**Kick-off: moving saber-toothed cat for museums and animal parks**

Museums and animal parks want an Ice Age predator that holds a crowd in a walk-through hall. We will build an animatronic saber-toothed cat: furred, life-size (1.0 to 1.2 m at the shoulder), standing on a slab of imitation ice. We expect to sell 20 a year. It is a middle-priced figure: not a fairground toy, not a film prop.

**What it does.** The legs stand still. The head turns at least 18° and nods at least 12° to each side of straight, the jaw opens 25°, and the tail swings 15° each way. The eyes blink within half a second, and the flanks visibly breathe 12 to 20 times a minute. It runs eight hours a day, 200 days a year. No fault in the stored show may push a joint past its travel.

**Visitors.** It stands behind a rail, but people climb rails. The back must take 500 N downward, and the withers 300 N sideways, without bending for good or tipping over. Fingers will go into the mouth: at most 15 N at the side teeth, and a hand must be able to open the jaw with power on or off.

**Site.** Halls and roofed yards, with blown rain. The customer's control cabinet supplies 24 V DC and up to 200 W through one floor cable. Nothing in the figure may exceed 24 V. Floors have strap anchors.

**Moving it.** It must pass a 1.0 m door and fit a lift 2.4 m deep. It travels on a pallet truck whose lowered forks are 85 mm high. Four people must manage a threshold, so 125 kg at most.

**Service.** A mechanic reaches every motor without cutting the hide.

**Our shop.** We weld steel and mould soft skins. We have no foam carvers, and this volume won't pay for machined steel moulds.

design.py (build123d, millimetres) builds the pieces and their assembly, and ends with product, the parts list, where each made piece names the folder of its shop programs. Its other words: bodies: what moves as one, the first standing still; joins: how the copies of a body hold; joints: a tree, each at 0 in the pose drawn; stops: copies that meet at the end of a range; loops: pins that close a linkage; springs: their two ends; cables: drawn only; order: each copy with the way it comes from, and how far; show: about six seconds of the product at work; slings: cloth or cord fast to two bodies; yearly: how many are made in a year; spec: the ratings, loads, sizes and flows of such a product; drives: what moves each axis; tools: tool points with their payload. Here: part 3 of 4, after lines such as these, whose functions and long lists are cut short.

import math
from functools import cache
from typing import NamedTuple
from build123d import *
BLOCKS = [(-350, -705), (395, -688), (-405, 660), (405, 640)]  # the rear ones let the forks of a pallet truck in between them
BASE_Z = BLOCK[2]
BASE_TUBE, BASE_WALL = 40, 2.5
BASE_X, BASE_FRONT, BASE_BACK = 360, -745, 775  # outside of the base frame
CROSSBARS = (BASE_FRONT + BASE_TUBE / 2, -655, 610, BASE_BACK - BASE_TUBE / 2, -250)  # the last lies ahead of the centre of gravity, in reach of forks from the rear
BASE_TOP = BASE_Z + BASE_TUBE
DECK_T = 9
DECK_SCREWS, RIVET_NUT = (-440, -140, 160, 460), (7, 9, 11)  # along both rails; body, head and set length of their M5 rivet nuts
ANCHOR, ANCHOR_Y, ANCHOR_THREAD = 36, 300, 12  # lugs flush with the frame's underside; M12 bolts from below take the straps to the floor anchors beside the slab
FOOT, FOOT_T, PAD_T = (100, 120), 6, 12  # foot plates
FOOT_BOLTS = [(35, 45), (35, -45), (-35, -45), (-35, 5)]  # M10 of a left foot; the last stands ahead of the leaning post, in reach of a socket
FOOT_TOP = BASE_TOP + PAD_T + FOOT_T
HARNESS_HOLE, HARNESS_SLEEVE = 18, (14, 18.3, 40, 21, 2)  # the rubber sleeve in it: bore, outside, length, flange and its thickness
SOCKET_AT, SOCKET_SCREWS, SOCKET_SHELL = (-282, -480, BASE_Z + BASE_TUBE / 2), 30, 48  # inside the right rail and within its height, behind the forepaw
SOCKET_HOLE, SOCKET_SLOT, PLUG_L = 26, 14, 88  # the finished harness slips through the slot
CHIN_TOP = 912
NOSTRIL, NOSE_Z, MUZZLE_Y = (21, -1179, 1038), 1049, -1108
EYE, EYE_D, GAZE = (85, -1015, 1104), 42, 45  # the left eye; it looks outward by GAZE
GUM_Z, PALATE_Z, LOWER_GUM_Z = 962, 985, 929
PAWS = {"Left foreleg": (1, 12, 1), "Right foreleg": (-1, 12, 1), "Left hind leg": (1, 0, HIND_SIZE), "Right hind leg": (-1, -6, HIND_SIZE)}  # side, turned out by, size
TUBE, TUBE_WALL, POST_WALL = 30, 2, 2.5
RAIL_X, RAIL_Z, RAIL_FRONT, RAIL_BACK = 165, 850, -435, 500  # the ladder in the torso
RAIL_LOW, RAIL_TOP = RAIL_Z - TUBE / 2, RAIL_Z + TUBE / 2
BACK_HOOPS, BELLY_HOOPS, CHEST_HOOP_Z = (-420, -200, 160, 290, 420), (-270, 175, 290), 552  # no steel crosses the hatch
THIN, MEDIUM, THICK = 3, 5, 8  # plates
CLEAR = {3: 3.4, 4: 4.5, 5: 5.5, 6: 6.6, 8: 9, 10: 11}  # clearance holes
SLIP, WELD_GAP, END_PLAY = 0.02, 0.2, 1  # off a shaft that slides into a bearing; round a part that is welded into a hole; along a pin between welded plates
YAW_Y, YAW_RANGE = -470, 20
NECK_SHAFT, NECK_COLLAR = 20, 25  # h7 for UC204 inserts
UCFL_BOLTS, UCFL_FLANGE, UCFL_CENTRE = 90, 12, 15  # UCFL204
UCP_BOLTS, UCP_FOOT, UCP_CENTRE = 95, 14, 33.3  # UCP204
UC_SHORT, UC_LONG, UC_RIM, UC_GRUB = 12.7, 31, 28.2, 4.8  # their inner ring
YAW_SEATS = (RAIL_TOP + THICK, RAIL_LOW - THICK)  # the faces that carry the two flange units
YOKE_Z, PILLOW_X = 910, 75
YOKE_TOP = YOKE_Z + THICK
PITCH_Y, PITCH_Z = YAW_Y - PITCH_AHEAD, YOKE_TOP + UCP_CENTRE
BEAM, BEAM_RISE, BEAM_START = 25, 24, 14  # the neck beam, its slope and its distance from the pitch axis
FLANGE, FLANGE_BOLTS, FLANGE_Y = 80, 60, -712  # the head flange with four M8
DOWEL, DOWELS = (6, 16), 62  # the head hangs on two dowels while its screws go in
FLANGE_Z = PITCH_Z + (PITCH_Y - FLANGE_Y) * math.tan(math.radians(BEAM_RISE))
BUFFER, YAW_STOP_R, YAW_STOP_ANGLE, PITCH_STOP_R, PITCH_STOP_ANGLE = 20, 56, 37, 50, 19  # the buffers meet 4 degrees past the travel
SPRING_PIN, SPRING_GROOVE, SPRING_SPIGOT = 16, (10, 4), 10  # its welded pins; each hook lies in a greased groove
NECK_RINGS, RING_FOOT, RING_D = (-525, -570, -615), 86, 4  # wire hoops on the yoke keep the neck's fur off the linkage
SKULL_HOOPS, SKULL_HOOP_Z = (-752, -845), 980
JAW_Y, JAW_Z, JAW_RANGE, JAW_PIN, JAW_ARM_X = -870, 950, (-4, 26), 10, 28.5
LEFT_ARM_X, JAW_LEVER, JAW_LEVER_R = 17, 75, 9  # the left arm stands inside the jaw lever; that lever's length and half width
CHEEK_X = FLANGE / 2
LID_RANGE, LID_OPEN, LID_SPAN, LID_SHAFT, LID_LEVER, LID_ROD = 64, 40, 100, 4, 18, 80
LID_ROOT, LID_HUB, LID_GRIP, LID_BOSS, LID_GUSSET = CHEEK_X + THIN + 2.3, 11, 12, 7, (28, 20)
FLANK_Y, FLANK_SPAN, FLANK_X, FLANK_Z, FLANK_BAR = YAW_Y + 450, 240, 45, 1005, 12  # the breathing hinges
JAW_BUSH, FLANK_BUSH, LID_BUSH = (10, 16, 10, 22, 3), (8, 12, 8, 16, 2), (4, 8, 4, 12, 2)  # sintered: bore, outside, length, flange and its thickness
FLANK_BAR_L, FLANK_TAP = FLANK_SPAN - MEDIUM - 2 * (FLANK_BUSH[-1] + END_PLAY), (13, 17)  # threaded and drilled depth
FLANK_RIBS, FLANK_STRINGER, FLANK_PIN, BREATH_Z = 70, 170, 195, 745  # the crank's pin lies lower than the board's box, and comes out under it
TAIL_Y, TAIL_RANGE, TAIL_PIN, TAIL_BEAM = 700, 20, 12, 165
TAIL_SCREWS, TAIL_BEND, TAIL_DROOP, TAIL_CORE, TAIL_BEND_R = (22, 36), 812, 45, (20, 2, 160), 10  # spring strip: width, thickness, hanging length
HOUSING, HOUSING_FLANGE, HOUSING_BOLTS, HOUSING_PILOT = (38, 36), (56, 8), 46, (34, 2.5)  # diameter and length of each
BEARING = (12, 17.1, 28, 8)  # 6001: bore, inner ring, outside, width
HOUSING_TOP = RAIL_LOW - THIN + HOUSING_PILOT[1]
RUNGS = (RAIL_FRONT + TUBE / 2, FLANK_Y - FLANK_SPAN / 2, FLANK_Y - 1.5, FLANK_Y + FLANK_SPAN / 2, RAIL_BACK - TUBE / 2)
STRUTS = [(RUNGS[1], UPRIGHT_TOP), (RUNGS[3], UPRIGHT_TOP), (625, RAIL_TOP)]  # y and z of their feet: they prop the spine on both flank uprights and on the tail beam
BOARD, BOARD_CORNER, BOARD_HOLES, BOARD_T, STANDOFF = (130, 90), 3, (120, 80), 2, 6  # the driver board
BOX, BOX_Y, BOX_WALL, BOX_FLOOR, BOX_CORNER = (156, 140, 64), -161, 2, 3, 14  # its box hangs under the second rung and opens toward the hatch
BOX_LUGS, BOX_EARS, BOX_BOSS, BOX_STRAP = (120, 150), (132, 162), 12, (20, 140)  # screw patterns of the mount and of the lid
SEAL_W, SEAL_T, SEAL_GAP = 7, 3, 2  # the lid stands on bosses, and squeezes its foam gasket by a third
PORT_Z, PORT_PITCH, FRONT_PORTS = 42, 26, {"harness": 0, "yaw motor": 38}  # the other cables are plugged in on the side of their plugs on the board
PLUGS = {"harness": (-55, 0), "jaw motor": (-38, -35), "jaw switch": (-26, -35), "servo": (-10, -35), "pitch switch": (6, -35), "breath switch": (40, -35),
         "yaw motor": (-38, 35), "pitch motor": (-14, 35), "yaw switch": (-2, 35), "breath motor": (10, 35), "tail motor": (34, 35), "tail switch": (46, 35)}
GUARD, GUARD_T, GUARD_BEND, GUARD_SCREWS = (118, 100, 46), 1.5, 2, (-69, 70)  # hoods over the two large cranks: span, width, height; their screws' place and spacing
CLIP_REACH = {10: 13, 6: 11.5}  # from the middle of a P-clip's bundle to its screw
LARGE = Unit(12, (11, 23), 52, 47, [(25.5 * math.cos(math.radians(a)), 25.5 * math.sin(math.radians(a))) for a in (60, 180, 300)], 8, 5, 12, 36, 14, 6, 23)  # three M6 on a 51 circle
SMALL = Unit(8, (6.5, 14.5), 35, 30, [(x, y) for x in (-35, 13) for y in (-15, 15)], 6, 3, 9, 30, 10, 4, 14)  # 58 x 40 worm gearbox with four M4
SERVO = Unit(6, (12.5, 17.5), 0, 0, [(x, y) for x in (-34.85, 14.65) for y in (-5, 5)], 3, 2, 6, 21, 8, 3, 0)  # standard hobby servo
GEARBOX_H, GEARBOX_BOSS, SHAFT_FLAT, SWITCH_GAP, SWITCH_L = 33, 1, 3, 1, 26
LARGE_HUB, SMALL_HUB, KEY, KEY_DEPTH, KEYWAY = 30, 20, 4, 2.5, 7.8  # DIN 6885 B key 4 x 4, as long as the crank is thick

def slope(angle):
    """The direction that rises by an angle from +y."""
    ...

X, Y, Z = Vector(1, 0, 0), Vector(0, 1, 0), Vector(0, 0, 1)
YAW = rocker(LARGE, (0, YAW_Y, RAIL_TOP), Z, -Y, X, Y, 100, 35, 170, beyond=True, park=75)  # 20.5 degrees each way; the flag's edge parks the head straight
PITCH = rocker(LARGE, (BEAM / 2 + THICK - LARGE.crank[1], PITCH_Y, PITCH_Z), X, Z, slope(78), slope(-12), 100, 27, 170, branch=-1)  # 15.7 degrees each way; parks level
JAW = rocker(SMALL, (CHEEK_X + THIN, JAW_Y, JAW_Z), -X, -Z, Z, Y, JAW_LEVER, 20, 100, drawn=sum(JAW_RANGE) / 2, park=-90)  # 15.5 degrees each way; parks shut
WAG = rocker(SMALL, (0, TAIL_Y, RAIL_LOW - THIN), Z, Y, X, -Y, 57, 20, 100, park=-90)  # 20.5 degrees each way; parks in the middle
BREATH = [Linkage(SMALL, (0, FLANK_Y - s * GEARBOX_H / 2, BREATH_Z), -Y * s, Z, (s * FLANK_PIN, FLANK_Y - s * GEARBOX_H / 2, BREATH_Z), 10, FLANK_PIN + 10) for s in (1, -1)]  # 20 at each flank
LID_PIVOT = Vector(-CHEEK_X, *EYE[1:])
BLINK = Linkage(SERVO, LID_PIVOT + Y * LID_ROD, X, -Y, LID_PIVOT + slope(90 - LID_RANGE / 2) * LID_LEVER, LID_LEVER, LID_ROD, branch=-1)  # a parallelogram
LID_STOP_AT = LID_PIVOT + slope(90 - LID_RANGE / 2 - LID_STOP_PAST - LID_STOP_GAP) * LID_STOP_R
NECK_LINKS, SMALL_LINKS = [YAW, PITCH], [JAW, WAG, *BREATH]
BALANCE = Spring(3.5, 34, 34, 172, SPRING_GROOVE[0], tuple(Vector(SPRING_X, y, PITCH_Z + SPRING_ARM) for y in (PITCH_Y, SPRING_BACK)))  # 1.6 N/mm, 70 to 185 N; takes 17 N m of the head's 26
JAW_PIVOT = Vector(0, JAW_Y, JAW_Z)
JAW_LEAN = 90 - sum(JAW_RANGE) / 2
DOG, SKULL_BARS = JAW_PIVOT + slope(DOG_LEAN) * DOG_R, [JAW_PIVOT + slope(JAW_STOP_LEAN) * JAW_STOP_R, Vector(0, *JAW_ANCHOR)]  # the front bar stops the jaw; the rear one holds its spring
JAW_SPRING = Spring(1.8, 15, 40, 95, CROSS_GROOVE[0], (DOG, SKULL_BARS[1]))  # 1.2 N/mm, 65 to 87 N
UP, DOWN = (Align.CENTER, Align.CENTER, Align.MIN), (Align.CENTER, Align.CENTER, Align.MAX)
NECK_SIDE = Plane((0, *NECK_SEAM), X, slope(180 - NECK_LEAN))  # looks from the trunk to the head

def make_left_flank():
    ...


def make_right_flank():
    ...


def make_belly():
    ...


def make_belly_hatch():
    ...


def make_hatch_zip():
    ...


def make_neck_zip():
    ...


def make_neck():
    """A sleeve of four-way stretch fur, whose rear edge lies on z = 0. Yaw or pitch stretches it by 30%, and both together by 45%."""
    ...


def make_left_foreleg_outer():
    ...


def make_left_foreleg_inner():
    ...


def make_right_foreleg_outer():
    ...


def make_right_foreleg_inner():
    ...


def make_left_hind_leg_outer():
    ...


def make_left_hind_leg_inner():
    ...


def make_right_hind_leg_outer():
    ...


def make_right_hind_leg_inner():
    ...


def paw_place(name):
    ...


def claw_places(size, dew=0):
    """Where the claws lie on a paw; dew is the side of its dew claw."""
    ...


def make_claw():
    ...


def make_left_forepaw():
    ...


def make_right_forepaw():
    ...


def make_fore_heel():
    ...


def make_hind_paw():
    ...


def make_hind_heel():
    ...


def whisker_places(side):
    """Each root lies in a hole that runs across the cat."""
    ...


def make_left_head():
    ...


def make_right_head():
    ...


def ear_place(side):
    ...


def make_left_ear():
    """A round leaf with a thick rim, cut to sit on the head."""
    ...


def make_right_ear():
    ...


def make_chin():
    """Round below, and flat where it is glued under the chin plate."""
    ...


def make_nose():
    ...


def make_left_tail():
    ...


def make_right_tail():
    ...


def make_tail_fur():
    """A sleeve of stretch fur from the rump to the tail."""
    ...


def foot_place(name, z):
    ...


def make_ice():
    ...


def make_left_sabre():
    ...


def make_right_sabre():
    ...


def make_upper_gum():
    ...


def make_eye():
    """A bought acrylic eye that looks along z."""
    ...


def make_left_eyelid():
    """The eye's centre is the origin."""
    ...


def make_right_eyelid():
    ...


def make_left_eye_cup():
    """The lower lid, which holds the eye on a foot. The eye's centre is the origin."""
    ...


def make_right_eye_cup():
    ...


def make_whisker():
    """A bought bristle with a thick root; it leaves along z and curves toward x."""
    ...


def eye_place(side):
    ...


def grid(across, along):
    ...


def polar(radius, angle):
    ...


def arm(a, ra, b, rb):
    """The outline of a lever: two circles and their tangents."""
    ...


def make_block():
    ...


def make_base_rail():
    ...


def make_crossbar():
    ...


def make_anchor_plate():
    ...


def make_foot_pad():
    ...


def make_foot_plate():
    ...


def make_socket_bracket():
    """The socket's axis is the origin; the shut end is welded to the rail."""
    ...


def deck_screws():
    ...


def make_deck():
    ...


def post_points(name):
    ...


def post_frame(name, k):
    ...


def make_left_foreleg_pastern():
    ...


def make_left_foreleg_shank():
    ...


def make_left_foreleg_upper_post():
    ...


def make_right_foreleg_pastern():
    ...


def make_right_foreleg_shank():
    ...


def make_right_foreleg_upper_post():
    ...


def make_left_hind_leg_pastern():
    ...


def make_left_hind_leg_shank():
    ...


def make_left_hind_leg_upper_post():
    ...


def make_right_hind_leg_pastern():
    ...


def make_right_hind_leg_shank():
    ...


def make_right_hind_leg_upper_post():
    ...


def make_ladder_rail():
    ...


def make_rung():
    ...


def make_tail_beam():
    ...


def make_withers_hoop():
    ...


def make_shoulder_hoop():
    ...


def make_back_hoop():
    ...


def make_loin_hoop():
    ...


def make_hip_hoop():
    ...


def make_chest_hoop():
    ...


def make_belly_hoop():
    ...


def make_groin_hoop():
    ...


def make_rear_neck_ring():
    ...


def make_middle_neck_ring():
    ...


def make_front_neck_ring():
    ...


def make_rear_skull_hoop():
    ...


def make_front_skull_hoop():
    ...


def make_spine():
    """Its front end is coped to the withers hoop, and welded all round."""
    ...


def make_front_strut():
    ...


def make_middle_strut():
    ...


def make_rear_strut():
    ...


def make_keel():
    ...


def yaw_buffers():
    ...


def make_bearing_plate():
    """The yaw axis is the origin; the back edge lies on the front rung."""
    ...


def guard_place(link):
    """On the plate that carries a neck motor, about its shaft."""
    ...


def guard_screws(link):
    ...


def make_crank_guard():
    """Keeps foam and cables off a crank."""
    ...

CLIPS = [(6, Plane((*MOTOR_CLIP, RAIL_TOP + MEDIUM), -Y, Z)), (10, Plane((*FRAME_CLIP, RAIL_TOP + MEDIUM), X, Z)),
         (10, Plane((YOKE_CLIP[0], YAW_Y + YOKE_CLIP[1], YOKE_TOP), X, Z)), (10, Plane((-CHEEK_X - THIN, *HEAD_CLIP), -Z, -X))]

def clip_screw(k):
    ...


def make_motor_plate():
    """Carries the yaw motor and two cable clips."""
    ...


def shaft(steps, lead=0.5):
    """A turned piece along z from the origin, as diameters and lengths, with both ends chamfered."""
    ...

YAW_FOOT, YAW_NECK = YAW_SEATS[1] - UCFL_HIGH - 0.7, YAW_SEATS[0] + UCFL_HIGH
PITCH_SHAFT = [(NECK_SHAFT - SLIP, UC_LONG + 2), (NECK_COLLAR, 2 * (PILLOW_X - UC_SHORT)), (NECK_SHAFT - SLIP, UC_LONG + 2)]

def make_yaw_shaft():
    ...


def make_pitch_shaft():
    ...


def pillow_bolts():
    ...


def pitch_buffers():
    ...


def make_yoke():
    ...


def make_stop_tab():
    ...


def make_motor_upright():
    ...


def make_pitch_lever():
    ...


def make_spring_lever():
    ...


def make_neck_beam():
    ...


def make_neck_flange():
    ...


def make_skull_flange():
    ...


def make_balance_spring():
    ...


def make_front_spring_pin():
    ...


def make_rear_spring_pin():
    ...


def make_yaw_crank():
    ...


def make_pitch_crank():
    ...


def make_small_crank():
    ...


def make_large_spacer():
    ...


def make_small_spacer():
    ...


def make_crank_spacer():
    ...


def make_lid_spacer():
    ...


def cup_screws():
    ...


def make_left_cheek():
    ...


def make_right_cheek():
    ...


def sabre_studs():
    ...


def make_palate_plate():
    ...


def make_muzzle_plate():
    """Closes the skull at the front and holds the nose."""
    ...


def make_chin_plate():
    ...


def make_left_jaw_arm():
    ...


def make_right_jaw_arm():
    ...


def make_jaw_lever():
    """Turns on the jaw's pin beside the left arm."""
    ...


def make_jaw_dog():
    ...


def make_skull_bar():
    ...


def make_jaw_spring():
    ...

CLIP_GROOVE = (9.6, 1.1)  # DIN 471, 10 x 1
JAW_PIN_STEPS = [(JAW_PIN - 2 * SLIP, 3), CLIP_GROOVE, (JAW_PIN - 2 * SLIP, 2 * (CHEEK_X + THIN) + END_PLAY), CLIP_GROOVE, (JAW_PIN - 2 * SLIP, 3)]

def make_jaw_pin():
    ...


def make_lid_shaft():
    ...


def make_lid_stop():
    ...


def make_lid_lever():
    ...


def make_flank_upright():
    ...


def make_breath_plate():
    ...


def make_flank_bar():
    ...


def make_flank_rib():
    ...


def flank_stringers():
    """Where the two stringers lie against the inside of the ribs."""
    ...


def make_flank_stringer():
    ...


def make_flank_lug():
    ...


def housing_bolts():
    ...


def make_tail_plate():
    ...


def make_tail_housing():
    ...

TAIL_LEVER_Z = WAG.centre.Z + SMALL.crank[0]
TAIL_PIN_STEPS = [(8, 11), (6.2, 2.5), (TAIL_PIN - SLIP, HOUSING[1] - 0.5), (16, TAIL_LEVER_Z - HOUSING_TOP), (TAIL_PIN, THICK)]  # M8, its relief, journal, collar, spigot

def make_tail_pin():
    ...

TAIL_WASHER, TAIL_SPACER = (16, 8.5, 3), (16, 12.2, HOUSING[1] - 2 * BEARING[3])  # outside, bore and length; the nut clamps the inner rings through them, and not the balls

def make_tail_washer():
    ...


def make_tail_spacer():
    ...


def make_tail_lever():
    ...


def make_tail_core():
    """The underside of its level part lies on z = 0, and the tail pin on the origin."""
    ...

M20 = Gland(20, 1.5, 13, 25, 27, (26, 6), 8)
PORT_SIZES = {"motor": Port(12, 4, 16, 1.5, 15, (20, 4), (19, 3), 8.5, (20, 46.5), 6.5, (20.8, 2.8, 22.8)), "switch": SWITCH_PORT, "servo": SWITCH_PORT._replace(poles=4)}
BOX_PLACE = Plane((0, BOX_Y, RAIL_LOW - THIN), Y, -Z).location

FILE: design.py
BOARD_Z, LID_Z = BOX_FLOOR + STANDOFF, BOX[2] + SEAL_GAP
INSERTS = {3: (4, 4), 4: (5, 8)}  # diameter and length of the heat-set inserts


def port(name):
    """The size and place of a cable's socket or gland; z points out of the box."""
    size = PORT_SIZES.get(name.split()[-1], M20)
    if name in FRONT_PORTS:
        return size, Plane((-BOX[0] / 2, FRONT_PORTS[name], PORT_Z), Y, -X).location
    side = 1 if PLUGS[name][1] > 0 else -1
    row = sorted((other for other, (_, y) in PLUGS.items() if y * side > 0 and other not in FRONT_PORTS), key=PLUGS.get)
    return size, Plane(((row.index(name) - (len(row) - 1) / 2) * PORT_PITCH, side * BOX[1] / 2, PORT_Z), X, Y * side).location


def box_outline(outward):
    """The inside of the box's walls, moved outward."""
    grown = outward - BOX_WALL
    with BuildSketch() as outline:
        RectangleRounded(BOX[0] + 2 * grown, BOX[1] + 2 * grown, BOX_CORNER + grown)
    return outline.sketch


def box_inserts(size):
    if size == 3:
        return [Pos(x, y, BOARD_Z) for x, y in grid(*BOARD_HOLES)]
    return [Plane((x, y, 0), X, -Z).location for x, y in grid(*BOX_LUGS)] + [Pos(x, y, LID_Z) for x, y in grid(*BOX_EARS)]


def make_board_box():
    """No screw passes its walls, and those of the lid stand outside the gasket."""
    with BuildPart() as box:
        extrude(box_outline(BOX_WALL), BOX[2])
        extrude(Pos(0, 0, BOX[2]) * box_outline(SEAL_W), -BOX_FLOOR)
        for pattern, z, high in ((BOX_LUGS, 0, BOX_BOSS), (BOX_EARS, LID_Z - BOX_BOSS, BOX_BOSS - SEAL_GAP)):
            with BuildSketch(Plane.XY.offset(z)):
                for x, y in grid(*pattern):
                    add(arm((x, y), BOX_BOSS / 2, (x, y - math.copysign(BOX_BOSS, y)), BOX_BOSS / 2 + 1))
            extrude(amount=high)
        with Locations(*[(x, y, BOX[2]) for x, y in grid(*BOX_EARS)]):
            Cylinder(BOX_BOSS / 2 - 1, SEAL_GAP, align=UP)
        extrude(Pos(0, 0, BOX_FLOOR) * box_outline(0), BOX[2], mode=Mode.SUBTRACT)
        with Locations(*box_inserts(3)):
            Cylinder(4.2, STANDOFF, align=DOWN)
        for size, (d, length) in INSERTS.items():
            with Locations(*box_inserts(size)):
                Hole(d / 2, length + 1.5)
        for size, place in map(port, PLUGS):
            with Locations(place):
                Hole(size.thread / 2 + 0.2, 2 * BOX_WALL)
    return box.part


def make_box_gasket():
    """Drawn before it is squeezed."""
    with BuildPart() as gasket:
        extrude(box_outline(SEAL_W) - box_outline(0), SEAL_T)
    return gasket.part


def make_box_lid():
    with BuildPart() as lid:
        with BuildSketch():
            RectangleRounded(BOX[0] + 2 * (SEAL_W - BOX_WALL), BOX_EARS[1] + BOX_BOSS, BOX_CORNER)
            with GridLocations(*BOX_EARS, 2, 2):
                Circle(CLEAR[4] / 2, mode=Mode.SUBTRACT)
        extrude(amount=THIN)
    return lid.part


def make_box_strap():
    with BuildPart() as strap:
        with BuildSketch():
            RectangleRounded(*BOX_STRAP, 6)
            with GridLocations(0, BOX_LUGS[0], 1, 2):
                Circle(CLEAR[4] / 2, mode=Mode.SUBTRACT)
        extrude(amount=THIN)
    return strap.part


def make_driver_board():
    with BuildPart() as board:
        with BuildSketch():
            RectangleRounded(*BOARD, BOARD_CORNER)
            with GridLocations(*BOARD_HOLES, 2, 2):
                Circle(1.6, mode=Mode.SUBTRACT)
        extrude(amount=BOARD_T)
    return board.part


# ======================================================================== bought parts
HEXAGON = {3: 5.5, 5: 8, 6: 10, 8: 13, 10: 16}  # across flats


def screw(d, length, head, high, key=0, hexagon=False):
    with BuildPart() as part:
        with BuildSketch():
            RegularPolygon(head / 2, 6, major_radius=False) if hexagon else Circle(head / 2)
        extrude(amount=high)
        Cylinder(d / 2, length, align=DOWN)
        if key:
            with BuildSketch(Plane.XY.offset(high)):
                RegularPolygon(key / 2, 6, major_radius=False)
            extrude(amount=-0.55 * high, mode=Mode.SUBTRACT)
    return part.part


def make_cap_screw(d, length):
    return screw(d, length, {3: 5.5, 4: 7, 5: 8.5, 6: 10, 8: 13, 10: 16}[d], d, {3: 2.5, 4: 3, 5: 4, 6: 5, 8: 6, 10: 8}[d])


def make_button_screw(d, length):
    head, high, key = {3: (5.7, 1.65, 2), 4: (7.6, 2.2, 2.5), 5: (9.5, 2.75, 3), 6: (10.5, 3.3, 4)}[d]
    with BuildPart() as part:
        add(screw(d, length, head, high, key))
        fillet(part.edges().filter_by(GeomType.CIRCLE).group_by(Axis.Z)[-1], 0.8 * high)
    return part.part


def make_bolt(d, length):
    return screw(d, length, HEXAGON[d], {8: 5.3, 10: 6.4}[d], hexagon=True)


def make_set_screw(d, length):
    with BuildPart() as part:
        Cylinder(d / 2, length, align=DOWN)
        chamfer(part.edges().group_by(Axis.Z)[0], 0.1 * d)
        with BuildSketch():
            RegularPolygon(d / 4, 6, major_radius=False)
        extrude(amount=-0.39 * length, mode=Mode.SUBTRACT)
    return part.part


def make_nut(d, high, flats=None):
    with BuildPart() as nut:
        with BuildSketch():
            RegularPolygon((flats or HEXAGON[d]) / 2, 6, major_radius=False)
            Circle(d / 2, mode=Mode.SUBTRACT)
        extrude(amount=high)
    return nut.part


def make_ring(bore, outside, width):
    """A washer, or a ring of a ball bearing."""
    with BuildPart() as part:
        Cylinder(outside / 2, width, align=UP)
        Hole(bore / 2)
    return part.part


def make_insert(size):
    d, length = INSERTS[size]
    with BuildPart() as insert:
        Cylinder(d / 2, length, align=DOWN)
        Hole(size / 2)
    return insert.part


def make_rivet_nut():
    """M5, countersunk. The collar that it folds behind the wall is left off"""
    d, head, length = RIVET_NUT
    with BuildPart() as nut:
        Cylinder(d / 2, length, align=DOWN)
        Cone(d / 2, head / 2, (head - d) / 2, align=DOWN)
        Hole(2.5)
        Hole(2.8, length / 2)
    return nut.part


def make_gland(size):
    """Body, seals and dome nut; the sealing ring lies on z = 0."""
    with BuildPart() as body_and_dome:
        add(make_nut(size.cable, size.high / 4, size.flats))
        Cylinder(0.48 * size.flats, size.high, align=UP)
        fillet(body_and_dome.edges().group_by(Axis.Z)[-1], size.flats / 5)
        Cylinder(size.thread / 2, size.tail, align=DOWN)
        Hole(size.cable / 2)
    return body_and_dome.part


def make_wall_nut(size):
    return make_nut(size.thread, *size.nut[::-1])


def make_panel_socket(size):
    """Its flange stands on z = 0, and seals there with its own O-ring. Ring and contacts are left off"""
    with BuildPart() as socket:
        Cylinder(size.flange[0] / 2, size.flange[1], align=UP)
        Cylinder(size.thread / 2, size.tail, align=DOWN)
        with Locations((0, 0, size.flange[1])):
            Hole(size.size / 2, size.reach + 0.5)
    return socket.part


def make_cable_plug(size):
    """Its threaded ring seats on z = 0."""
    with BuildPart() as plug:
        Cylinder(size.plug[0] / 2, size.plug[1], align=UP)
        chamfer(plug.edges().group_by(Axis.Z)[-1], 1.5)
        Cylinder(size.size / 2, size.reach, align=DOWN)
        with Locations((0, 0, size.plug[1])):
            Hole(size.cable / 2, 12)
    return plug.part


CLIP_BAND, CLIP_LEGS = 2.3, 1.8  # a P-clip's band with its rubber, and its two legs


def make_clip(d):
    """A rubber-lined P-clip on z = 0; the bundle runs along y."""
    with BuildPart() as clip:
        with BuildSketch():
            with Locations((CLIP_REACH[d] / 2 + 3, 0)):
                RectangleRounded(CLIP_REACH[d] + 6, 12, 3)
            with Locations((CLIP_REACH[d], 0)):
                Circle(2.65, mode=Mode.SUBTRACT)
        extrude(amount=CLIP_LEGS)
        with BuildSketch(Plane.XZ):
            with Locations((0, d / 2 + CLIP_BAND)):
                Circle(d / 2 + CLIP_BAND + 0.8)
                Circle(d / 2, mode=Mode.SUBTRACT)
        extrude(amount=7.2, both=True)
        split(bisect_by=Plane.XY)
    return clip.part


def make_threaded_rod(d, length):
    with BuildPart() as rod:
        Cylinder(d / 2, length, align=DOWN)
    return rod.part


def make_bush(bore, outside, length, rim, thick):
    """A sintered bush; its flange stands on z = 0."""
    with BuildPart() as bush:
        Cylinder(rim / 2, thick, align=UP)
        Cylinder(outside / 2, length - thick, align=DOWN)
        Hole(bore / 2)
        chamfer(bush.edges().group_by(Axis.Z)[0], 0.3)
    return bush.part


def make_shoulder_screw():
    """ISO 7379, 8 x 10 with M6; the shoulder stands on z = 0."""
    with BuildPart() as part:
        with Locations((0, 0, 10)):
            add(screw(8 - 2 * SLIP, 10, 13, 5.5, 4))
        Cylinder(2.29, 2.6, align=DOWN)
        with Locations((0, 0, -2.6)):
            Cylinder(3, 8.4, align=DOWN)
    return part.part


def make_dowel():
    return shaft([DOWEL], 0.6)


def make_circlip():
    with BuildPart() as clip:
        with BuildSketch():
            with Locations((0, 0.36)):
                Circle(CLIP_GROOVE[0] / 2 + 1.44)
            with Locations((0, -5.5)):
                RectangleRounded(8.4, 5, 1)
            Circle(CLIP_GROOVE[0] / 2, mode=Mode.SUBTRACT)
            Rectangle(2.4, 10, align=(Align.CENTER, Align.MAX), mode=Mode.SUBTRACT)
            with Locations((-2.7, -6), (2.7, -6)):
                Circle(0.75, mode=Mode.SUBTRACT)
        extrude(amount=1)
    return clip.part


KEY_L = LARGE.crank[1] - LARGE.crank[0]


def make_key():
    with BuildPart() as key:
        Box(KEY_L, KEY, KEY, align=UP)
    return key.part


def make_buffer():
    with BuildPart() as buffer:
        Cone(BUFFER / 2, 8.4, BUFFER, align=UP)
        fillet(buffer.edges().group_by(Axis.Z)[-1], 1.2)
        Cylinder(3, 18, align=DOWN)
    return buffer.part

def make_flange_unit():
    """UCFL204: housing with the insert's outer ring."""
    with BuildPart() as housing:
        with BuildSketch():
            for s in (1, -1):
                add(arm((0, 0), 30, (s * UCFL_BOLTS / 2, 0), 11.5))
        extrude(amount=UCFL_FLANGE)
        with Locations((0, 0, UCFL_FLANGE)):
            Cone(28, 27.6, 13.5, align=UP)
        with Locations(Plane((0, 0, 19.75), z_dir=Y)):
            Cylinder(3, 36, align=UP)  # grease nipple
        Hole(UC_RIM / 2 + 0.05)
        Cylinder(25.8, 6.5, align=UP, mode=Mode.SUBTRACT)
        with Locations((0, 0, 25.5)):
            Hole(21.5, 2)
        with GridLocations(UCFL_BOLTS, 0, 2, 1):
            Hole(6)
    return housing.part


def make_pillow_block():
    """UCP204: housing with the insert's outer ring; the shaft runs along y."""
    with BuildPart() as housing:
        with BuildSketch():
            RectangleRounded(127, 38, 11)
            with GridLocations(UCP_BOLTS, 0, 2, 1):
                SlotOverall(18, 13, mode=Mode.SUBTRACT)
        extrude(amount=UCP_FOOT)
        with BuildSketch(Plane.XZ):
            with Locations((0, UCP_CENTRE)):
                Circle(31.7)
            Polygon((-35.5, 7), (35.5, 7), (31.7, UCP_CENTRE), (-31.7, UCP_CENTRE), align=None)
        extrude(amount=13, both=True)
        with Locations(Pos(0, 0, UCP_CENTRE) * Rot(0, 40, 0)):
            Cylinder(3, 38, align=UP)  # grease nipple
        with Locations(*[Plane((0, s * 13, UCP_CENTRE), X, Y * s) for s in (1, -1)]):
            CounterBoreHole(UC_RIM / 2 + 0.05, 21.5, 4.5)
    return housing.part


GRUB_ANGLES = (30, 150)


def grub_places(radius):
    return [Plane((*polar(radius, angle), UC_LONG - UC_GRUB), Z, polar(1, angle)).location for angle in GRUB_ANGLES]


def make_inner_ring():
    """The inner ring of a UC204 insert, with two M6 for its set screws."""
    with BuildPart() as ring:
        add(make_ring(NECK_SHAFT, UC_RIM, UC_LONG))
        with Locations(*grub_places(UC_RIM)):
            Hole(3, UC_RIM - 5)
    return ring.part


ROD_ENDS = {8: (22, 9, 15.88, 12.5, 14, 16), 6: (18, 6.75, 12.7, 10, 11, 12), 3: (12, 4.5, 7.94, 6.5, 7, 10)}  # eye, its width, ball, neck, hexagon, thread length


def make_rod_end(unit):
    """The bore runs along y, and the shank points to -z."""
    eye, width, ball, neck, flats, tapped = ROD_ENDS[unit.pin]
    with BuildPart() as end:
        Cylinder(eye / 2, width, rotation=(90, 0, 0))
        with Locations((0, 0, -unit.shank)):
            Cylinder(neck / 2, unit.shank - (ball + eye) / 4, align=UP)
        with BuildSketch(Plane.XY.offset(-unit.shank)):
            RegularPolygon(flats / 2, 6, major_radius=False)
        extrude(amount=0.6 * unit.pin)
        with Locations(Plane((0, 0, -unit.shank), X, -Z)):
            Hole(unit.pin / 2, tapped)
        Sphere(ball / 2 + 0.03, rotation=(90, 0, 0), mode=Mode.SUBTRACT)
    return end.part


def make_rod_ball(unit):
    with BuildPart() as ball:
        with BuildSketch():
            Circle(ROD_ENDS[unit.pin][2] / 2)
            with Locations((unit.pin / 2, 0)):
                Rectangle(unit.ball, unit.ball, align=(Align.MIN, Align.CENTER), mode=Mode.INTERSECT)
        revolve(axis=Axis.Y)
    return ball.part


LARGE_LEAD, SMALL_LEAD, SERVO_LEAD = (-30, -125, -30), (-100, 0, -GEARBOX_H / 2), (10.1, 0, -22.7)  # where the leads come out


def make_large_motor():
    """The mounting face lies on z = 0; worm and motor lie along y."""
    x, end, z = LARGE_LEAD
    with BuildPart() as motor:
        Cylinder(38, 50, align=DOWN)
        fillet(motor.edges().group_by(Axis.Z)[0], 8)
        with Locations(Plane((x, end, z), X, Y)):
            Cylinder(28.5, 84, align=UP)
            Cylinder(15, 160, align=UP)
        Cylinder(11, 8, align=UP)
        with Locations((0, 0, 8)):
            Hole(LARGE.shaft / 2 + 0.05, 40)
        with Locations(*LARGE.screws):
            Hole(LARGE.fixing / 2, 10)
    return motor.part


def key_place():
    return Plane((LARGE.shaft / 2 - KEY_DEPTH, 0, sum(LARGE.crank) / 2), Z, X).location


def make_large_motor_shaft():
    with BuildPart() as output:
        with Locations((0, 0, -31)):
            add(shaft([(LARGE.shaft, 31 + LARGE.crank[1] + 1)]))
        with BuildSketch(Plane(key_place())):
            SlotCenterToCenter(KEY_L, KEY - SLIP)  # P9
        extrude(amount=KEY, mode=Mode.SUBTRACT)
    return output.part


def make_small_motor(two_shafts=False):
    """58 x 40 worm gearbox; the mounting face lies on z = 0, and the motor toward -x."""
    with BuildPart() as motor:
        with BuildSketch():
            with Locations((-11, 0)):
                RectangleRounded(58, 40, 3)
        extrude(amount=-GEARBOX_H)
        with Locations((0, 0, GEARBOX_BOSS)):
            Cylinder(6.5, GEARBOX_H + 2 * GEARBOX_BOSS if two_shafts else GEARBOX_BOSS, align=DOWN)
        with Locations(Plane((-40, 0, -GEARBOX_H / 2), Y, -X)):
            Cylinder(15.75, 52, align=UP)
            Cylinder(6.3, 54.4, align=UP)
        with Locations(*[(SMALL_LEAD[0], y, -GEARBOX_H / 2) for y in (-10.4, 10.4)]):
            Box(8, 0.5, 2.8, align=(Align.MIN, Align.CENTER, Align.CENTER))  # solder tags
        Hole(SMALL.shaft / 2 + 0.05)
        with Locations(*SMALL.screws):
            Hole(SMALL.fixing / 2, 6)
    return motor.part


def make_small_motor_shaft(back=0):
    """Its flats look toward +y; back is the length of a second end."""
    with BuildPart() as output:
        with Locations((0, 0, -GEARBOX_H - back)):
            add(shaft([(SMALL.shaft, GEARBOX_H + back + 15)], 0.4))
        with Locations((0, 7, 9), *[(0, 7, -GEARBOX_H - 9)] * bool(back)):
            Box(8, 8, 12, mode=Mode.SUBTRACT)
    return output.part


def make_servo():
    """The underside of the ears lies on z = 0, and the case toward -x."""
    with BuildPart() as case:
        with BuildSketch(Plane.XY.offset(-26.7)):
            with Locations((-10.1, 0)):
                RectangleRounded(40.4, 20, 1)
        extrude(amount=36.7)
        with BuildSketch():
            with Locations((-10.1, 0)):
                RectangleRounded(54.5, 20, 1.6)
            with Locations(*SERVO.screws):
                Circle(1.7, mode=Mode.SUBTRACT)  # eyelets
        extrude(amount=2.5)
        Cylinder(6.5, 11.6, align=UP)
        with Locations((0, 0, 11.6)):
            Hole(3, 4)
    return case.part


def make_servo_horn():
    """The servo's output with its aluminium arm."""
    with BuildPart() as horn:
        with BuildSketch(Plane.XY.offset(SERVO.crank[0])):
            add(arm((0, 0), 6, (LID_LEVER, 0), 3.5))
            with Locations((LID_LEVER, 0)):
                Circle(SERVO.pin / 2, mode=Mode.SUBTRACT)
        extrude(amount=SERVO.crank[1] - SERVO.crank[0])
        with Locations((0, 0, 7.7)):
            Cylinder(2.95, SERVO.crank[0] - 7.7, align=UP)
    return horn.part


def make_home_switch():
    """An inductive switch, M8 x 1; its face lies on z = 0."""
    with BuildPart() as switch:
        Cylinder(4, SWITCH_L - 4, align=DOWN)
        Cylinder(3, SWITCH_L, align=DOWN)
    return switch.part


def make_socket():
    """A square-flanged socket with a sealed back shell and gland; the flange stands on z = 0, and a key clocks the plug."""
    with BuildPart() as socket:
        with BuildSketch():
            RectangleRounded(38, 38, 4)
            with GridLocations(SOCKET_SCREWS, SOCKET_SCREWS, 2, 2):
                Circle(CLEAR[3] / 2, mode=Mode.SUBTRACT)
        extrude(amount=3)
        Cylinder(14, 18, align=UP)
        Cylinder(12.5, SOCKET_SHELL - 14, align=DOWN)
        Cylinder(10.5, SOCKET_SHELL, align=DOWN)
        with Locations((0, 0, 18)):
            Hole(11, 10)
    return socket.part


def make_plug():
    with BuildPart() as plug:
        with BuildSketch(Plane.XZ):
            Polygon((14, 7), (17, 7), (17, 28), (14, 30), (14, 60), (11, 64), (11, PLUG_L - 6), (8, PLUG_L), (0, PLUG_L), (0, 9), (10.8, 9), (10.8, 18), (14, 18), align=None)
        revolve()
    return plug.part


# ======================================================================== assembly
def at(point, z_dir, x_dir=None):
    return Plane(origin=point, x_dir=x_dir, z_dir=z_dir).location


def lengthwise(x, y, z):
    """For a tube that runs toward the tail."""
    return at((x, y, z), Z, Y)


def across(y, x=0, z=0):
    """For a piece drawn as x and z; its thickness lies ahead of y."""
    return at((x, y, z), -Y, X)


def sidewise(x, y=0, z=0):
    """For a piece drawn as y and z; its thickness lies left of x."""
    return at((x, y, z), X, Y)


def sided_foot(name, z, thick):
    """The plates of a right foot are those of a left one, turned over."""
    return foot_place(name, z) if PAWS[name][0] > 0 else foot_place(name, z + thick) * Rot(0, 180, 0)


def motor_screws(link, thick):
    return [link.motor * Pos(x, y, thick) for x, y in link.unit.screws]


def eyes(links):
    return [Plane(eye, z_dir=link.axis).location * Rot(90, 0, 0) for link in links for eye in link.eyes]


SIDES = (1, -1)  # left, right
HARNESS = post_points("Right foreleg")  # the harness climbs this leg
SOCKET = at(SOCKET_AT, Y, X)
FLANGE_UNITS = [at((0, YAW_Y, z), Z * s, X) for z, s in zip(YAW_SEATS, SIDES)]
ON_YOKE = Pos(0, YAW_Y, YOKE_Z)
INNER_RINGS = [unit * Pos(0, 0, UCFL_CENTRE - UC_SHORT) for unit in FLANGE_UNITS] + [at((s * (PILLOW_X - UC_SHORT), PITCH_Y, PITCH_Z), X * s, Y * s) for s in SIDES]
SPRING_PINS = [at(pin - X * (SPRING_GROOVE[1] / 2 + THIN), X) for pin in BALANCE.pins]
FLANKS = [Location(), Pos(0, 2 * FLANK_Y, 0) * Rot(0, 0, 180)]  # the right frame is the left one turned round
EYES = [Pos(s * EYE[0], *EYE[1:]) for s in SIDES]
LID_LEVER_AT = at(LID_PIVOT + X * SERVO.crank[0], X, BLINK.pin - LID_PIVOT)
LID_BOSSES = [Pos(s * (LID_ROOT + LID_GRIP / 2), EYE[1], EYE[2] + LID_BOSS) for s in SIDES]
PORTS = {name: (size, BOX_PLACE * place) for name in PLUGS for size, place in [port(name)]}
GLANDS, MOTOR_PORTS, SWITCH_PORTS, SERVO_PORTS = ([PORTS[name] for name in PORTS if name.endswith(kind)] for kind in ("harness", *PORT_SIZES))
UNIT_BOLTS = [unit * Pos(s * UCFL_BOLTS / 2, 0, UCFL_FLANGE) for unit in FLANGE_UNITS for s in SIDES]
PILLOW_BOLTS = [ON_YOKE * Pos(x, y, THICK + UCP_FOOT) for x, y in pillow_bolts()]
HEAD_BOLTS = [at((x, FLANGE_Y + MEDIUM, FLANGE_Z + z), Y, X) for x, z in grid(FLANGE_BOLTS, FLANGE_BOLTS)]
OVER = Rot(180, 0, 0)
IN_BOX = Pos(0, 0, -BOX_WALL) * OVER
SWITCHED = [YAW, PITCH, JAW, WAG, BREATH[0]]
HOUSING_FOOT = HOUSING_TOP - HOUSING[1]
TAIL_BEARINGS = [Pos(0, TAIL_Y, HOUSING_TOP - BEARING[3]), Pos(0, TAIL_Y, HOUSING_FOOT)]
FORELEGS, HIND_LEGS = list(PAWS)[:2], list(PAWS)[2:]
CLAWS = [paw_place(name) * claw for name, (side, _, size) in PAWS.items() for claw in claw_places(size, -side * (name in FORELEGS))]

if __name__ == "__main__":
    assembly = Compound(children=[
        *[Pos(x, y) * make_block() for x, y in BLOCKS],  # Block
        *[lengthwise(s * (BASE_X - BASE_TUBE / 2), BASE_FRONT, BASE_Z + BASE_TUBE / 2) * make_base_rail() for s in SIDES],  # Base rail
        *[Pos(BASE_TUBE - BASE_X, y, BASE_Z + BASE_TUBE / 2) * make_crossbar() for y in CROSSBARS],  # Crossbar
        *[Pos(x, y, BASE_Z) * make_anchor_plate() for x, y in grid(2 * (BASE_X - BASE_TUBE) - ANCHOR, 2 * ANCHOR_Y)],  # Anchor plate
        *[sided_foot(name, BASE_TOP, PAD_T) * make_foot_pad() for name in PAWS],  # Foot pad
        SOCKET * OVER * make_socket_bracket(),  # Socket bracket-1
        SOCKET * make_socket(),  # Socket-1
        SOCKET * make_plug(),  # Plug-1
        Pos(0, 0, BASE_TOP) * make_deck(),  # Deck-1
        *[Pos(x, y, BASE_TOP) * make_rivet_nut() for x, y in deck_screws()],  # Rivet nut
        *[Pos(x, y, BASE_TOP + DECK_T) * make_button_screw(5, 20) for x, y in deck_screws()],  # Deck screw

        *[sided_foot(name, BASE_TOP + PAD_T, FOOT_T) * make_foot_plate() for name in PAWS],  # Foot plate
        *[foot_place(name, FOOT_TOP) * Pos(PAWS[name][0] * x, y) * make_bolt(10, 16) for name in PAWS for x, y in FOOT_BOLTS],  # Foot bolt
        post_frame("Left foreleg", 0).location * make_left_foreleg_pastern(),  # Left foreleg pastern-1
        post_frame("Left foreleg", 1).location * make_left_foreleg_shank(),  # Left foreleg shank-1
        post_frame("Left foreleg", 2).location * make_left_foreleg_upper_post(),  # Left foreleg upper post-1
        post_frame("Right foreleg", 0).location * make_right_foreleg_pastern(),  # Right foreleg pastern-1
        post_frame("Right foreleg", 1).location * make_right_foreleg_shank(),  # Right foreleg shank-1
        post_frame("Right foreleg", 2).location * make_right_foreleg_upper_post(),  # Right foreleg upper post-1
        post_frame("Left hind leg", 0).location * make_left_hind_leg_pastern(),  # Left hind leg pastern-1
        post_frame("Left hind leg", 1).location * make_left_hind_leg_shank(),  # Left hind leg shank-1
        post_frame("Left hind leg", 2).location * make_left_hind_leg_upper_post(),  # Left hind leg upper post-1
        post_frame("Right hind leg", 0).location * make_right_hind_leg_pastern(),  # Right hind leg pastern-1
        post_frame("Right hind leg", 1).location * make_right_hind_leg_shank(),  # Right hind leg shank-1
        post_frame("Right hind leg", 2).location * make_right_hind_leg_upper_post(),  # Right hind leg upper post-1
        *[lengthwise(s * RAIL_X, RAIL_FRONT, RAIL_Z) * make_ladder_rail() for s in SIDES],  # Ladder rail
        *[Pos(TUBE / 2 - RAIL_X, y, RAIL_Z) * make_rung() for y in RUNGS],  # Rung
        lengthwise(0, RAIL_BACK, RAIL_Z) * make_tail_beam(),  # Tail beam-1
        across(BACK_HOOPS[0]) * make_withers_hoop(),  # Withers hoop-1
        across(BACK_HOOPS[1]) * make_shoulder_hoop(),  # Shoulder hoop-1
        across(BACK_HOOPS[2]) * make_back_hoop(),  # Back hoop-1
        across(BACK_HOOPS[3]) * make_loin_hoop(),  # Loin hoop-1
        across(BACK_HOOPS[4]) * make_hip_hoop(),  # Hip hoop-1
        across(BELLY_HOOPS[0]) * make_chest_hoop(),  # Chest hoop-1
        across(BELLY_HOOPS[1]) * make_belly_hoop(),  # Belly hoop-1
        across(BELLY_HOOPS[2]) * make_groin_hoop(),  # Groin hoop-1
        sidewise(0) * make_spine(),  # Spine-1
        at((0, *STRUTS[0]), -X, Z) * make_front_strut(),  # Front strut-1
        at((0, *STRUTS[1]), -X, Z) * make_middle_strut(),  # Middle strut-1
        at((0, *STRUTS[2]), -X, Z) * make_rear_strut(),  # Rear strut-1
        sidewise(0) * make_keel(),  # Keel-1
        *[Pos(0, YAW_Y, z) * make_bearing_plate() for z in (RAIL_TOP, RAIL_LOW - THICK)],  # Bearing plate
        Pos(0, 0, RAIL_TOP) * make_motor_plate(),  # Motor plate-1
        *[across(FLANK_Y + (MEDIUM - s * FLANK_SPAN) / 2) * make_flank_upright() for s in SIDES],  # Flank upright
        across(BREATH[0].centre.Y) * make_breath_plate(),  # Breath plate-1
        Pos(0, 0, RAIL_LOW - THIN) * make_tail_plate(),  # Tail plate-1
        *[place * make_bush(*HARNESS_SLEEVE) for place in (at(HARNESS[0] - Z * (FOOT_T + PAD_T), -Z), Pos(HARNESS[-1] + Z * TUBE))],  # Harness sleeve
        *[Pos(s * BOX_LUGS[1] / 2, BOX_Y, RAIL_LOW - THIN) * make_box_strap() for s in SIDES],  # Box strap
        BOX_PLACE * make_board_box(),  # Board box-1
        *[BOX_PLACE * place * make_insert(4) for place in box_inserts(4)],  # Box insert
        *[BOX_PLACE * place * make_insert(3) for place in box_inserts(3)],  # Board insert
        *[BOX_PLACE * place * Pos(0, 0, THIN) * make_button_screw(4, 10) for place in box_inserts(4)],  # Box screw
        BOX_PLACE * Pos(0, 0, BOARD_Z) * make_driver_board(),  # Driver board-1
        BOX_PLACE * Pos(0, 0, LID_Z - SEAL_T) * make_box_gasket(),  # Box gasket-1
        BOX_PLACE * Pos(0, 0, LID_Z) * make_box_lid(),  # Box lid-1
        *[place * make_gland(size) for size, place in GLANDS],  # Harness gland
        *[place * IN_BOX * make_wall_nut(size) for size, place in GLANDS],  # Harness gland nut
        *[place * make_panel_socket(size) for size, place in MOTOR_PORTS],  # Motor socket
        *[place * IN_BOX * make_wall_nut(size) for size, place in MOTOR_PORTS],  # Motor socket nut
        *[place * Pos(0, 0, size.flange[1]) * make_cable_plug(size) for size, place in MOTOR_PORTS],  # Motor plug
        *[place * make_panel_socket(size) for size, place in SWITCH_PORTS],  # Switch socket
        *[place * IN_BOX * make_wall_nut(size) for size, place in SWITCH_PORTS],  # Switch socket nut
        *[place * Pos(0, 0, size.flange[1]) * make_cable_plug(size) for size, place in SWITCH_PORTS],  # Switch plug
        *[place * make_panel_socket(size) for size, place in SERVO_PORTS],  # Servo socket
        *[place * IN_BOX * make_wall_nut(size) for size, place in SERVO_PORTS],  # Servo socket nut
        *[place * Pos(0, 0, size.flange[1]) * make_cable_plug(size) for size, place in SERVO_PORTS],  # Servo plug
        *[place.location * make_clip(d) for d, place in CLIPS[:1]],  # Small clip
        *[place.location * make_clip(d) for d, place in CLIPS[1:]],  # Clip
        *[clip_screw(k) * Pos(0, 0, CLIP_LEGS) * make_button_screw(5, 8) for k in range(3)],  # Clip screw
        clip_screw(3) * Pos(0, 0, CLIP_LEGS) * make_button_screw(5, 12),  # Head clip screw-1
        clip_screw(3) * Pos(0, 0, -THIN) * OVER * make_nut(5, 6.2),  # Head clip nut-1

        *[unit * make_flange_unit() for unit in FLANGE_UNITS],  # Flange unit
        *[place * make_inner_ring() for place in INNER_RINGS[:2]],  # Flange unit ring
        *[place * Pos(0, 0, 2) * make_bolt(10, 25) for place in UNIT_BOLTS],  # Flange unit bolt
        Pos(0, YAW_Y, YAW_FOOT) * make_yaw_shaft(),  # Yaw shaft-1
        ON_YOKE * make_yoke(),  # Yoke-1
        ON_YOKE * sidewise(-MEDIUM / 2, -YAW_STOP_R) * make_stop_tab(),  # Stop tab-1
        sidewise(PITCH.centre.X) * make_motor_upright(),  # Motor upright-1
        *[place * make_buffer() for place in [Pos(x, YAW_Y + y, YAW_SEATS[0]) for x, y in yaw_buffers()] + [ON_YOKE * Pos(x, y, THICK) for x, y in pitch_buffers()]],  # Buffer
        *[lengthwise(s * PILLOW_X, PITCH_Y, YOKE_TOP) * make_pillow_block() for s in SIDES],  # Pillow block
        *[place * make_inner_ring() for place in INNER_RINGS[2:]],  # Pillow block ring
        *[ring_at * place * make_set_screw(6, 4) for ring_at in INNER_RINGS for place in grub_places((NECK_SHAFT - SLIP) / 2 + 4)],  # Ring set screw
        *[place * make_ring(10.5, 20, 2) for place in PILLOW_BOLTS + UNIT_BOLTS],  # Washer M10
        *[place * Pos(0, 0, 2) * make_bolt(10, 40) for place in PILLOW_BOLTS],  # Pillow block bolt
        *[place * Pos(0, 0, -UCP_FOOT - THICK) * OVER * make_nut(10, 11.4) for place in PILLOW_BOLTS],  # Lock nut M10
        sidewise(-sum(length for _, length in PITCH_SHAFT) / 2, PITCH_Y, PITCH_Z) * make_pitch_shaft(),  # Pitch shaft-1
        sidewise(BEAM / 2, PITCH_Y, PITCH_Z) * make_pitch_lever(),  # Pitch lever-1
        sidewise(-BEAM / 2 - THICK, PITCH_Y, PITCH_Z) * make_spring_lever(),  # Spring lever-1
        at(Vector(0, PITCH_Y, PITCH_Z) + slope(180 - BEAM_RISE) * BEAM_START, slope(90 - BEAM_RISE), slope(180 - BEAM_RISE)) * make_neck_beam(),  # Neck beam-1
        across(FLANGE_Y + MEDIUM, 0, FLANGE_Z) * make_neck_flange(),  # Neck flange-1
        BALANCE.place * make_balance_spring(),  # Balance spring-1
        SPRING_PINS[0] * make_front_spring_pin(),  # Front spring pin-1
        SPRING_PINS[1] * make_rear_spring_pin(),  # Rear spring pin-1

        *[link.motor * make_large_motor() for link in NECK_LINKS],  # Neck motor
        *[link.turned * make_large_motor_shaft() for link in NECK_LINKS],  # Neck motor shaft
        *[place * make_button_screw(6, 12) for link in NECK_LINKS for place in motor_screws(link, MEDIUM)],  # Neck motor screw
        *[link.turned * key_place() * make_key() for link in NECK_LINKS],  # Key
        YAW.crank * make_yaw_crank(),  # Yaw crank-1
        PITCH.crank * make_pitch_crank(),  # Pitch crank-1
        *[link.turned * at((0, LARGE.shaft / 2 + 8, sum(LARGE.crank) / 2), Y) * make_set_screw(5, 8) for link in NECK_LINKS],  # Set screw M5
        *[end * make_rod_end(LARGE) for link in NECK_LINKS for end in link.ends],  # Rod end M8
        *[place * make_rod_ball(LARGE) for place in eyes(NECK_LINKS)],  # Ball M8
        *[link.rod * make_threaded_rod(8, link.rod_length) for link in NECK_LINKS],  # Neck rod
        *[place * make_nut(8, 4) for place in [*YAW.nuts, *PITCH.nuts]],  # Thin nut M8
        *[place * make_large_spacer() for link in NECK_LINKS for place in link.spacers],  # Large spacer
        *[place * make_cap_screw(8, 25) for link in NECK_LINKS for place in link.bolts],  # Pin screw M8
        *[guard_place(link) * make_crank_guard() for link in NECK_LINKS],  # Crank guard
        *[screw * Pos(0, 0, GUARD_T) * make_button_screw(4, 6) for link in NECK_LINKS for screw in guard_screws(link)],  # Guard screw

        *[link.motor * make_small_motor() for link in (JAW, WAG)],  # Small motor
        *[link.turned * make_small_motor_shaft() for link in (JAW, WAG)],  # Small motor shaft
        BREATH[0].motor * make_small_motor(True),  # Breath motor-1
        BREATH[0].turned * make_small_motor_shaft(15),  # Breath motor shaft-1
        *[place * make_button_screw(4, 8) for link in SMALL_LINKS[:3] for place in motor_screws(link, THIN)],  # Small motor screw
        *[link.crank * OVER * make_crank_spacer() for link in SMALL_LINKS],  # Crank spacer
        *[link.crank * make_small_crank() for link in SMALL_LINKS],  # Small crank
        *[link.turned * at((0, SMALL.shaft / 2 + 5, sum(SMALL.crank) / 2), Y) * make_set_screw(4, 6) for link in SMALL_LINKS],  # Set screw M4
        *[end * make_rod_end(SMALL) for link in SMALL_LINKS for end in link.ends],  # Rod end M6
        *[place * make_rod_ball(SMALL) for place in eyes(SMALL_LINKS)],  # Ball M6
        *[link.rod * make_threaded_rod(6, link.rod_length) for link in (JAW, WAG)],  # Short rod
        *[link.rod * make_threaded_rod(6, link.rod_length) for link in BREATH],  # Flank rod
        *[place * make_nut(6, 3) for link in SMALL_LINKS for place in link.nuts],  # Thin nut M6
        *[place * make_small_spacer() for link in SMALL_LINKS for place in link.spacers],  # Small spacer
        *[place * make_cap_screw(6, 20) for link in SMALL_LINKS for place in link.bolts],  # Pin screw M6
        *[link.switch * make_home_switch() for link in SWITCHED],  # Home switch
        *[link.switch * Pos(0, 0, SWITCH_GAP - link.unit.crank[0] - 4) * make_nut(8, 4) for link in SWITCHED],  # Switch nut

        across(FLANGE_Y, 0, FLANGE_Z) * make_skull_flange(),  # Skull flange-1
        *[at((0, FLANGE_Y - THICK, FLANGE_Z + s * DOWELS / 2), Y) * make_dowel() for s in SIDES],  # Head dowel
        *[place * make_cap_screw(8, 16) for place in HEAD_BOLTS],  # Head bolt
        sidewise(CHEEK_X) * make_left_cheek(),  # Left cheek-1
        sidewise(-CHEEK_X - THIN) * make_right_cheek(),  # Right cheek-1
        Pos(0, 0, PALATE_Z) * make_palate_plate(),  # Palate plate-1
        across(MUZZLE_Y) * make_muzzle_plate(),  # Muzzle plate-1
        across(SKULL_HOOPS[0]) * make_rear_skull_hoop(),  # Rear skull hoop-1
        across(SKULL_HOOPS[1]) * make_front_skull_hoop(),  # Front skull hoop-1
        sidewise(LEFT_ARM_X, JAW_Y, JAW_Z) * make_left_jaw_arm(),  # Left jaw arm-1
        sidewise(-JAW_ARM_X - THICK, JAW_Y, JAW_Z) * make_right_jaw_arm(),  # Right jaw arm-1
        Pos(0, 0, CHIN_TOP) * make_chin_plate(),  # Chin plate-1
        at(DOG - X * (JAW_ARM_X + THICK), X) * make_jaw_dog(),  # Jaw dog-1
        at(JAW_PIVOT + X * JAW_ARM_X, X, slope(JAW_LEAN)) * make_jaw_lever(),  # Jaw lever-1
        *[at(middle - X * (CHEEK_X + THIN), X) * make_skull_bar() for middle in SKULL_BARS],  # Skull bar
        JAW_SPRING.place * make_jaw_spring(),  # Jaw spring-1
        *[at((s * (x + THICK), JAW_Y, JAW_Z), X * s) * make_bush(*JAW_BUSH) for s, x in ((1, LEFT_ARM_X), (-1, JAW_ARM_X), (1, JAW_ARM_X))],  # Jaw bush
        sidewise(-sum(length for _, length in JAW_PIN_STEPS) / 2, JAW_Y, JAW_Z) * make_jaw_pin(),  # Jaw pin-1
        *[at((s * (CHEEK_X + THIN + END_PLAY / 2 + 0.05), JAW_Y, JAW_Z), X * s, Y * s) * make_circlip() for s in SIDES],  # Circlip
        *[at((s * (CHEEK_X + THIN), *EYE[1:]), X * s) * make_bush(*LID_BUSH) for s in SIDES],  # Lid bush
        sidewise(-LID_ROOT - LID_GRIP, *EYE[1:]) * make_lid_shaft(),  # Lid shaft-1
        LID_LEVER_AT * make_lid_lever(),  # Lid lever-1
        at(LID_STOP_AT - X * THIN, X) * make_lid_stop(),  # Lid stop-1
        EYES[0] * make_left_eyelid(),  # Left eyelid-1
        EYES[1] * make_right_eyelid(),  # Right eyelid-1
        *[boss * make_insert(3) for boss in LID_BOSSES],  # Insert
        *[place * Pos(0, 0, -SLIP) * make_set_screw(3, 5) for place in [LID_LEVER_AT * at((0, LID_BOSS, MEDIUM / 2), Y), *LID_BOSSES]],  # Set screw M3
        EYES[0] * make_left_eye_cup(),  # Left eye cup-1
        EYES[1] * make_right_eye_cup(),  # Right eye cup-1
        *[eye_place(s) * make_eye() for s in SIDES],  # Eye
        BLINK.motor * make_servo(),  # Servo-1
        BLINK.turned * make_servo_horn(),  # Servo horn-1
        *[end * make_rod_end(SERVO) for end in BLINK.ends],  # Rod end M3
        *[place * make_rod_ball(SERVO) for place in eyes([BLINK])],  # Ball M3
        BLINK.rod * make_threaded_rod(3, BLINK.rod_length),  # Lid rod-1
        *[place * make_nut(3, 2.4) for place in BLINK.nuts],  # Nut M3
        *[place * make_lid_spacer() for place in BLINK.spacers],  # Lid spacer
        *[place * make_cap_screw(3, 12) for place in BLINK.bolts],  # Pin screw M3
        *[SOCKET * Pos(x, y, 3) * make_button_screw(3, 6) for x, y in grid(SOCKET_SCREWS, SOCKET_SCREWS)],  # Socket screw
        *[BOX_PLACE * place * Pos(0, 0, BOARD_T) * make_button_screw(3, 6) for place in box_inserts(3)],  # Board screw

        *[place * make_button_screw(3, 6) for place in motor_screws(BLINK, 2.5) + [at((s * (CHEEK_X + 2 * THIN), y, z), X * s) for s in SIDES for y, z in cup_screws()]],  # Skull screw

        *[flank * across(FLANK_Y, FLANK_X, FLANK_Z) * make_flank_bar() for flank in FLANKS],  # Flank bar
        *[flank * across(FLANK_Y + s * FLANK_RIBS) * make_flank_rib() for flank in FLANKS for s in SIDES],  # Flank rib
        *[flank * across(FLANK_Y + FLANK_STRINGER / 2, x, z) * make_flank_stringer() for flank in FLANKS for x, z in flank_stringers()],  # Flank stringer
        *[flank * across(BREATH[0].pin.Y - SMALL.crank[0], FLANK_PIN, BREATH_Z) * make_flank_lug() for flank in FLANKS],  # Flank lug
        *[flank * at((FLANK_X, FLANK_Y + s * (FLANK_SPAN - MEDIUM) / 2, FLANK_Z), -Y * s) * make_bush(*FLANK_BUSH) for flank in FLANKS for s in SIDES],  # Flank bush
        *[flank * at((FLANK_X, FLANK_Y + s * FLANK_BAR_L / 2, FLANK_Z), Y * s) * make_shoulder_screw() for flank in FLANKS for s in SIDES],  # Shoulder screw

        Pos(0, TAIL_Y, HOUSING_FOOT) * make_tail_housing(),  # Tail housing-1
        *[Pos(x, TAIL_Y + y, RAIL_LOW) * make_button_screw(4, 10) for x, y in housing_bolts()],  # Housing screw
        *[place * make_ring(BEARING[1] + 0.1, *BEARING[2:]) for place in TAIL_BEARINGS],  # Tail bearing outer ring
        *[place * make_ring(*BEARING[:2], BEARING[3]) for place in TAIL_BEARINGS],  # Tail bearing inner ring
        Pos(0, TAIL_Y, HOUSING_TOP - sum(length for _, length in TAIL_PIN_STEPS[:3])) * make_tail_pin(),  # Tail pin-1
        Pos(0, TAIL_Y, HOUSING_FOOT + BEARING[3]) * make_tail_spacer(),  # Tail spacer-1
        Pos(0, TAIL_Y, HOUSING_FOOT - TAIL_WASHER[2]) * make_tail_washer(),  # Tail washer-1
        at((0, TAIL_Y, HOUSING_FOOT - TAIL_WASHER[2]), -Z) * make_nut(8, 9.2),  # Lock nut-1
        Pos(0, TAIL_Y, TAIL_LEVER_Z) * make_tail_lever(),  # Tail lever-1
        Pos(0, TAIL_Y, TAIL_LEVER_Z + THICK) * make_tail_core(),  # Tail core-1
        *[Pos(0, TAIL_Y + y, TAIL_LEVER_Z + THICK + TAIL_CORE[1]) * make_button_screw(5, 10) for y in TAIL_SCREWS],  # Tail screw

        Location() * make_ice(),  # Ice-1
        Location() * make_left_flank(),  # Left flank-1
        Location() * make_right_flank(),  # Right flank-1
        Location() * make_belly(),  # Belly-1
        Location() * make_belly_hatch(),  # Belly hatch-1
        Location() * make_hatch_zip(),  # Hatch zip-1
        NECK_SIDE.location * make_neck(),  # Neck-1
        Location() * make_neck_zip(),  # Neck zip-1
        across(NECK_RINGS[0]) * make_rear_neck_ring(),  # Rear neck ring-1
        across(NECK_RINGS[1]) * make_middle_neck_ring(),  # Middle neck ring-1
        across(NECK_RINGS[2]) * make_front_neck_ring(),  # Front neck ring-1
        Location() * make_left_foreleg_outer(),  # Left foreleg outer-1
        Location() * make_left_foreleg_inner(),  # Left foreleg inner-1
        Location() * make_right_foreleg_outer(),  # Right foreleg outer-1
        Location() * make_right_foreleg_inner(),  # Right foreleg inner-1
        Location() * make_left_hind_leg_outer(),  # Left hind leg outer-1
        Location() * make_left_hind_leg_inner(),  # Left hind leg inner-1
        Location() * make_right_hind_leg_outer(),  # Right hind leg outer-1
        Location() * make_right_hind_leg_inner(),  # Right hind leg inner-1
        paw_place("Left foreleg") * make_left_forepaw(),  # Left forepaw-1
        paw_place("Right foreleg") * make_right_forepaw(),  # Right forepaw-1
        *[paw_place(name) * make_fore_heel() for name in FORELEGS],  # Fore heel
        *[paw_place(name) * make_hind_paw() for name in HIND_LEGS],  # Hind paw
        *[paw_place(name) * make_hind_heel() for name in HIND_LEGS],  # Hind heel
        *[place * make_claw() for place in CLAWS],  # Claw
        Location() * make_left_tail(),  # Left tail-1
        Location() * make_right_tail(),  # Right tail-1
        Location() * make_tail_fur(),  # Tail fur-1
        Location() * make_left_head(),  # Left head-1
        Location() * make_right_head(),  # Right head-1
        ear_place(1) * make_left_ear(),  # Left ear-1
        ear_place(-1) * make_right_ear(),  # Right ear-1
        Location() * make_nose(),  # Nose-1
        *[place * make_whisker() for s in SIDES for place in whisker_places(s)],  # Whisker
        Location() * make_upper_gum(),  # Upper gum-1
        Location() * make_left_sabre(),  # Left sabre-1
        Location() * make_right_sabre(),  # Right sabre-1
        *[Pos(x, y, PALATE_Z + 11) * make_threaded_rod(6, 35) for x, y in sabre_studs()],  # Sabre stud
        *[Pos(x, y, PALATE_Z + THIN) * make_nut(6, 7) for x, y in sabre_studs()],  # Sabre nut
        Location() * make_chin(),  # Chin-1
